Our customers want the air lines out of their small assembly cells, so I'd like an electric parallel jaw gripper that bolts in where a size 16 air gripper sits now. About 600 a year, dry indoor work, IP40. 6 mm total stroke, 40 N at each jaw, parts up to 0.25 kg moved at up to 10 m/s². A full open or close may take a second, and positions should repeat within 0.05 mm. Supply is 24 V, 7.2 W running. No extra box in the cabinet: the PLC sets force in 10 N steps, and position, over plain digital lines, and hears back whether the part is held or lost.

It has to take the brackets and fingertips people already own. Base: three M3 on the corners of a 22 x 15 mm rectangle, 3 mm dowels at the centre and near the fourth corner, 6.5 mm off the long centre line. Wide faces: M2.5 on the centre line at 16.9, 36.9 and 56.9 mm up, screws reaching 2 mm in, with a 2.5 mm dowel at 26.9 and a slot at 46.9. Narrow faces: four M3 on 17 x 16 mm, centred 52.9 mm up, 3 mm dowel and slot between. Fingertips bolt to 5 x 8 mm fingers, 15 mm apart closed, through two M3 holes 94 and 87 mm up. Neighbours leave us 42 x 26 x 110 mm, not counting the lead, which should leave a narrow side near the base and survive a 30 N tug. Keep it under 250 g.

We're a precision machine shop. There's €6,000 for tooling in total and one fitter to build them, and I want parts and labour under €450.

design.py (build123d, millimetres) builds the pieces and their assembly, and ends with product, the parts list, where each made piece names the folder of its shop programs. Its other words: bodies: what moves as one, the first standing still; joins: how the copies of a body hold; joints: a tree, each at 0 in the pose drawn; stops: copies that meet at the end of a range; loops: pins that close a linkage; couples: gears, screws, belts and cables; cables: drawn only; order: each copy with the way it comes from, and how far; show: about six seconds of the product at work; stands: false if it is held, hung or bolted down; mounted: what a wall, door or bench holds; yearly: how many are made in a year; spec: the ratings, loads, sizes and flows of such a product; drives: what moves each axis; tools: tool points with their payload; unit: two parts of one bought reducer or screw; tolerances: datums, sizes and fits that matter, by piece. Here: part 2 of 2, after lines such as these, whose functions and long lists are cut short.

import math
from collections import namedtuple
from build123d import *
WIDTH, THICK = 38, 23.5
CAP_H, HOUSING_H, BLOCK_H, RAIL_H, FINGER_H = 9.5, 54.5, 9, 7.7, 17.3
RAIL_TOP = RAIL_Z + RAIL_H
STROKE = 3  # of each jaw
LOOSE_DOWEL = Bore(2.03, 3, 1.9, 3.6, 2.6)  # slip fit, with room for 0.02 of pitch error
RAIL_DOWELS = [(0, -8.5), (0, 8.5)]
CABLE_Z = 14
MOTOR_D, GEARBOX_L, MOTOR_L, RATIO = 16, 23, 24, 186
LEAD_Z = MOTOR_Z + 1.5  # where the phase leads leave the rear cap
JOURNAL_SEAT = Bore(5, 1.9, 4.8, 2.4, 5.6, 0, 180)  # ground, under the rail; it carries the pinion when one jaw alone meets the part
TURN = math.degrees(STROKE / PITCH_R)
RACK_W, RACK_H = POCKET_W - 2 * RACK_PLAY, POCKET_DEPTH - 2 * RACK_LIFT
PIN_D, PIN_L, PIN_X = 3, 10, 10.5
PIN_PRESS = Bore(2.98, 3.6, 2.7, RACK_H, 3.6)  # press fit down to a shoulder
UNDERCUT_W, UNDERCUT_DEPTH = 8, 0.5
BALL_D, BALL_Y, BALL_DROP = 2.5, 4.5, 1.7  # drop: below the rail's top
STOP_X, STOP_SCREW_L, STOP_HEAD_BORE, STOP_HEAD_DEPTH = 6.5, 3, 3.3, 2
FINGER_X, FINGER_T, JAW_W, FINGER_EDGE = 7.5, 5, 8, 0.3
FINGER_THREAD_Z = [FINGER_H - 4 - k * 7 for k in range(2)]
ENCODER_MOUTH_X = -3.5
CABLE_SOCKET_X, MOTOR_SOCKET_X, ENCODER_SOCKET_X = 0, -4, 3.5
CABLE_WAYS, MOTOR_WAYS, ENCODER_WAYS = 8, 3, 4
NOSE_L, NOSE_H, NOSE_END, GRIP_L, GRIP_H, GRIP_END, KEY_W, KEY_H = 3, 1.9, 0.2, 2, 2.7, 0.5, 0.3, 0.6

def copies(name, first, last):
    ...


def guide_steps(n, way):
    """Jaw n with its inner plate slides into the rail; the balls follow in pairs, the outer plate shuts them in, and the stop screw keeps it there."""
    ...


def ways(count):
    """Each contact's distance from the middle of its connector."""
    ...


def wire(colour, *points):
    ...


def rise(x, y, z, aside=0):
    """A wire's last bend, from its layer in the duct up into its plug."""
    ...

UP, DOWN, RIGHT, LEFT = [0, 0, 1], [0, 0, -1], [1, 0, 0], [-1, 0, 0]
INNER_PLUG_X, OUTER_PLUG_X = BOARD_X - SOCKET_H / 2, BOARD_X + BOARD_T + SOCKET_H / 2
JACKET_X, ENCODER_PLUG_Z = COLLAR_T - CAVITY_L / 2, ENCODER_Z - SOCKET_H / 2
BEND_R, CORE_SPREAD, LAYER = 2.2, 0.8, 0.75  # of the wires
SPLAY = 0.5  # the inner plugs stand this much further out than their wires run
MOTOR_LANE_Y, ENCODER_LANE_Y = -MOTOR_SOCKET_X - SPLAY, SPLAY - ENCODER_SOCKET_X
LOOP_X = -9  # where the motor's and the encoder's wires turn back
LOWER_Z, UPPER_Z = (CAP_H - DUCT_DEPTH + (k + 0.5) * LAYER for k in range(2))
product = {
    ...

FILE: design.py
    "loops": [
        {"between": ["right rack", "right jaw"], "at": [PIN_X, 0, RAIL_TOP - BALL_DROP], "axis": UP},
        {"between": ["left rack", "left jaw"], "at": [-PIN_X, 0, RAIL_TOP - BALL_DROP], "axis": UP},
    ],
    # The controller ends the opening stroke; the racks meet the pocket's ends only after the overrun
    "stops": [
        {"joint": "right rack", "at": 0, "between": ["Drive pin-1", "Guide rail-1"]},
        {"joint": "right rack", "at": STROKE, "between": ["Rack-1", "Upper block-1"]},
        {"joint": "left rack", "at": 0, "between": ["Drive pin-2", "Guide rail-1"]},
        {"joint": "left rack", "at": STROKE, "between": ["Rack-2", "Upper block-1"]},
    ],
    # Motor: 12 mN m/A and 36 ohms; 3 mN m x 186 x 0.65 = 0.36 N m. Teeth, racks and guide pass on 80%, so 40 N on each jaw
    #   takes 0.3 N m: 2.5 mN m, 0.21 A and 1.5 W in the winding. The peak is the bridge's current limit of 0.345 A.
    # A stroke takes 0.3 s at 5,900 rpm; the jaws meet the part at a third of that speed. Presets are reached from one side, past the backlash.
    "drives": [{"joint": "pinion", "by": ["Motor stator-1", "Motor rotor-1"], "rated": 0.35, "peak": 0.5, "speed": 191}],
    "tools": [{"on": "Jaw-1", "at": [FINGER_X, 0, RAIL_TOP + FINGER_THREAD_Z[0]], "payload_kg": 0.25}],
    # Rails: 24 V, 0.3 A rated and 0.6 A peak, from the cell through cores 1 and 2 to J1, fuse F1, diode D1 and suppressor D2;
    #   3.3 V, 40 mA, from the step-down converter U3.
    # Motor: three-phase bridge U2 (2.5 A peak), through J2 and three AWG 28 leads (1 A). Each leg has a shunt (R1 to R3), read by an amplifier in U1;
    #   the bridge's comparator cuts it at 0.345 A without U1, and thermistor R15 beside the motor and U1's watchdog end a long overload.
    # Encoder: angle sensor on the encoder board, to the controller U1 through J3 and four wires (3.3 V, 0 V, SDA, SCL).
    # Inputs: cores 4 to 6 select force and position by optocouplers; core 3 is their common alone, at 0 V in a PNP cell and 24 V in an NPN cell.
    # Outputs: cores 7 and 8 report a held or lost part, from the protected push-pull drivers U7 and U8 (50 mA), which suit both kinds of cell.
    # There is no brake; the cell's stop button cuts the 24 V, after which the grip is not assured. That is a safety extra-low voltage, so the body has no earth wire.
    # All wires cross under the encoder; with the cap off they hang free, and each plug can be drawn from its socket with the board in place.
    "cables": [
        *[wire(colour, ((JACKET_X, y * CORE_SPREAD, CABLE_Z), RIGHT), ((JACKET_X + BEND_R, y * CORE_SPREAD, CABLE_Z - BEND_R), DOWN),
               ((JACKET_X + BEND_R, y * CORE_SPREAD, LOWER_Z + BEND_R), DOWN), ((JACKET_X + 2 * BEND_R, y * CORE_SPREAD, LOWER_Z), RIGHT),
               *rise(OUTER_PLUG_X, y - CABLE_SOCKET_X, LOWER_Z))
          for colour, y in zip(("red", "black", "grey", "white", "yellow", "green", "blue", "orange"), ways(CABLE_WAYS))],
        *[wire(colour, ((-math.sqrt((MOTOR_D / 2) ** 2 - y ** 2), y, LEAD_Z), LEFT), ((LOOP_X, y, LEAD_Z), LEFT),
               ((LOOP_X - BEND_R, y, LEAD_Z - BEND_R), DOWN), ((LOOP_X - BEND_R, y, UPPER_Z + BEND_R), DOWN), ((LOOP_X, y, UPPER_Z), RIGHT),
               *rise(INNER_PLUG_X, y, UPPER_Z, SPLAY))
          for colour, y in zip(("blue", "red", "yellow"), [MOTOR_LANE_Y + way for way in ways(MOTOR_WAYS)])],
        *[wire(colour, ((ENCODER_MOUTH_X - GRIP_L, y, ENCODER_PLUG_Z), LEFT), ((LOOP_X, y, ENCODER_PLUG_Z), LEFT),
               ((LOOP_X - BEND_R, y + ENCODER_LANE_Y / 2, (ENCODER_PLUG_Z + UPPER_Z) / 2), [0, ENCODER_LANE_Y, UPPER_Z - ENCODER_PLUG_Z]),
               ((LOOP_X, y + ENCODER_LANE_Y, UPPER_Z), RIGHT), *rise(INNER_PLUG_X, y + ENCODER_LANE_Y, UPPER_Z, -SPLAY))
          for colour, y in zip(("green", "white", "black", "red"), ways(ENCODER_WAYS))],
    ],
    "order": [
        {"put": ["Housing-1"]},
        # The inserts are coils that are screwed in, not plain sleeves
        {"put": copies("Thread insert", 1, 4), "from": RIGHT, "travel": 8},
        {"put": copies("Thread insert", 5, 8), "from": LEFT, "travel": 8},
        {"put": copies("Dowel", 1, 2), "from": DOWN, "travel": 8},
        {"put": copies("Dowel", 3, 4), "from": UP, "travel": 8},
        {"put": ["Upper block-1"], "from": UP, "travel": 10},
        {"put": copies("Stack screw", 5, 8), "from": UP, "travel": 18},
        {"put": copies("Dowel", 5, 6), "from": UP, "travel": 8},
        {"group": "servo", "steps": [
            {"put": ["Gearbox case-1", "Gearbox shaft-1", *copies("Output bearing", 1, 2), "Motor stator-1", "Motor rotor-1", *copies("Rotor bearing", 1, 2)]},
            {"put": ["Pinion-1"], "from": UP, "travel": 10},
            {"put": ["Encoder magnet-1"], "from": DOWN, "travel": 8},
            {"put": ["Encoder spacer-1"], "from": DOWN, "travel": 10},
            {"group": "encoder", "steps": [{"put": ["Encoder board-1"]}, {"put": ["Encoder socket-2"], "from": DOWN, "travel": 5}]},
            {"put": ["@encoder"], "from": DOWN, "travel": 10},
            {"put": copies("Encoder screw", 1, 2), "from": DOWN, "travel": 14},
            {"put": ["Encoder plug-2"], "from": LEFT, "travel": 10}]},
        {"put": ["@servo"], "from": DOWN, "travel": 72},
        {"put": copies("Motor screw", 1, 2), "from": UP, "travel": 16},
        {"group": "controller", "steps": [
            {"put": ["Control board-1"]},
            {"put": ["Motor socket-1", "Encoder socket-1"], "from": LEFT, "travel": 6},
            {"put": ["Cable socket-1", "Thermal pad-1"], "from": RIGHT, "travel": 6},
            {"put": ["Insulator-1"], "from": RIGHT, "travel": 6}]},
        {"put": ["@controller"], "from": DOWN, "travel": 60},
        {"put": ["Encoder plug-1"], "from": DOWN, "travel": 5},
        {"put": ["Motor plug-1"], "from": DOWN, "travel": 5},
        # The relief isn't slid on, but moulded round the whole cable, which is then stripped back to the collar and crimped
        {"group": "lead", "steps": [{"put": ["Cable-1"]}, {"put": ["Strain relief-1"], "from": RIGHT, "travel": 24}]},
        {"put": ["@lead"], "from": DOWN, "travel": 14},
        {"put": ["Cable plug-1"], "from": DOWN, "travel": 5},
        {"put": ["Base cap-1"], "from": DOWN, "travel": 10},
        {"put": copies("Stack screw", 1, 4), "from": DOWN, "travel": 18},
        *[step for n in (1, 2) for step in (
            {"group": f"rack {n}", "steps": [{"put": [f"Rack-{n}"]}, {"put": [f"Drive pin-{n}"], "from": UP, "travel": 8}]},
            {"put": [f"@rack {n}"], "from": UP, "travel": 15})],
        {"group": "guide", "steps": [{"put": ["Guide rail-1"]}, *guide_steps(1, 1), *guide_steps(2, -1)]},
        # The guide is carried by spreading its fingers against the stop screws; with the racks at the pocket's ends, the pins then stand under their seats.
        {"put": ["@guide"], "from": UP, "travel": 15},
        {"put": copies("Rail screw", 1, 4), "from": UP, "travel": 32},
    ],
    "show": [
        {"move": {"pinion": TURN}, "seconds": 1}, {"move": {"pinion": 0}, "seconds": 1},
        {"move": {"pinion": TURN / 3}, "seconds": 0.7}, {"move": {"pinion": 2 * TURN / 3}, "seconds": 0.7}, {"move": {"pinion": TURN}, "seconds": 0.7},
        {"move": {"pinion": 0}, "seconds": 0.5}, {"move": {"pinion": TURN}, "seconds": 0.5}, {"move": {"pinion": 0}, "seconds": 1},
    ],
    # The journal's seat is placed from the dowel holes, which bring it in line with the gearbox.
    "tolerances": {"Guide rail": {"general": "ISO 2768-mK",
                                  "datums": [[STOP_X, RAIL_DOWELS[0][1], 0], *[[x, y, LOOSE_DOWEL.depth / 2] for x, y in RAIL_DOWELS]],
                                  "features": [{"at": [0, 0, UNDERCUT_DEPTH + JOURNAL_SEAT.depth / 2], "size": "H7", "position": 0.02}]},
                   # The pin's hole lies outside the case and is gauged after the quench; at its widest it is 0.004 tight on the smallest m6 pin.
                   "Rack": {"general": "ISO 2768-mK", "features": [{"at": [PIN_X, 0, RACK_H - PIN_PRESS.depth / 2], "size": [0, 0.018]}]}},
    "stands": False,
    "mounted": ["Base cap-1"],
    "spec": {
        "size": [None, THICK, RAIL_TOP + FINGER_H], "grams": 220, "volts": 24, "watts": 7.2, "ip": 40,
        "mates": [["Base cap-1", "M3"], ["Housing-1", "M2.5"], ["Jaw-1", "M3"], ["Jaw-2", "M3"]],
        "work": [{"drive": "pinion", "by": "motor", "out": jaw, "travel": STROKE, "newtons": 40, "rated": 350} for jaw in ("right jaw", "left jaw")],
        "loads": [{"on": f"Jaw-{n}", "newtons": 40, "way": [way, 0, 0], "at": [way * FINGER_X, 0, RAIL_TOP + FINGER_H - 1]} for n, way in ((1, 1), (2, -1))],
    },
}
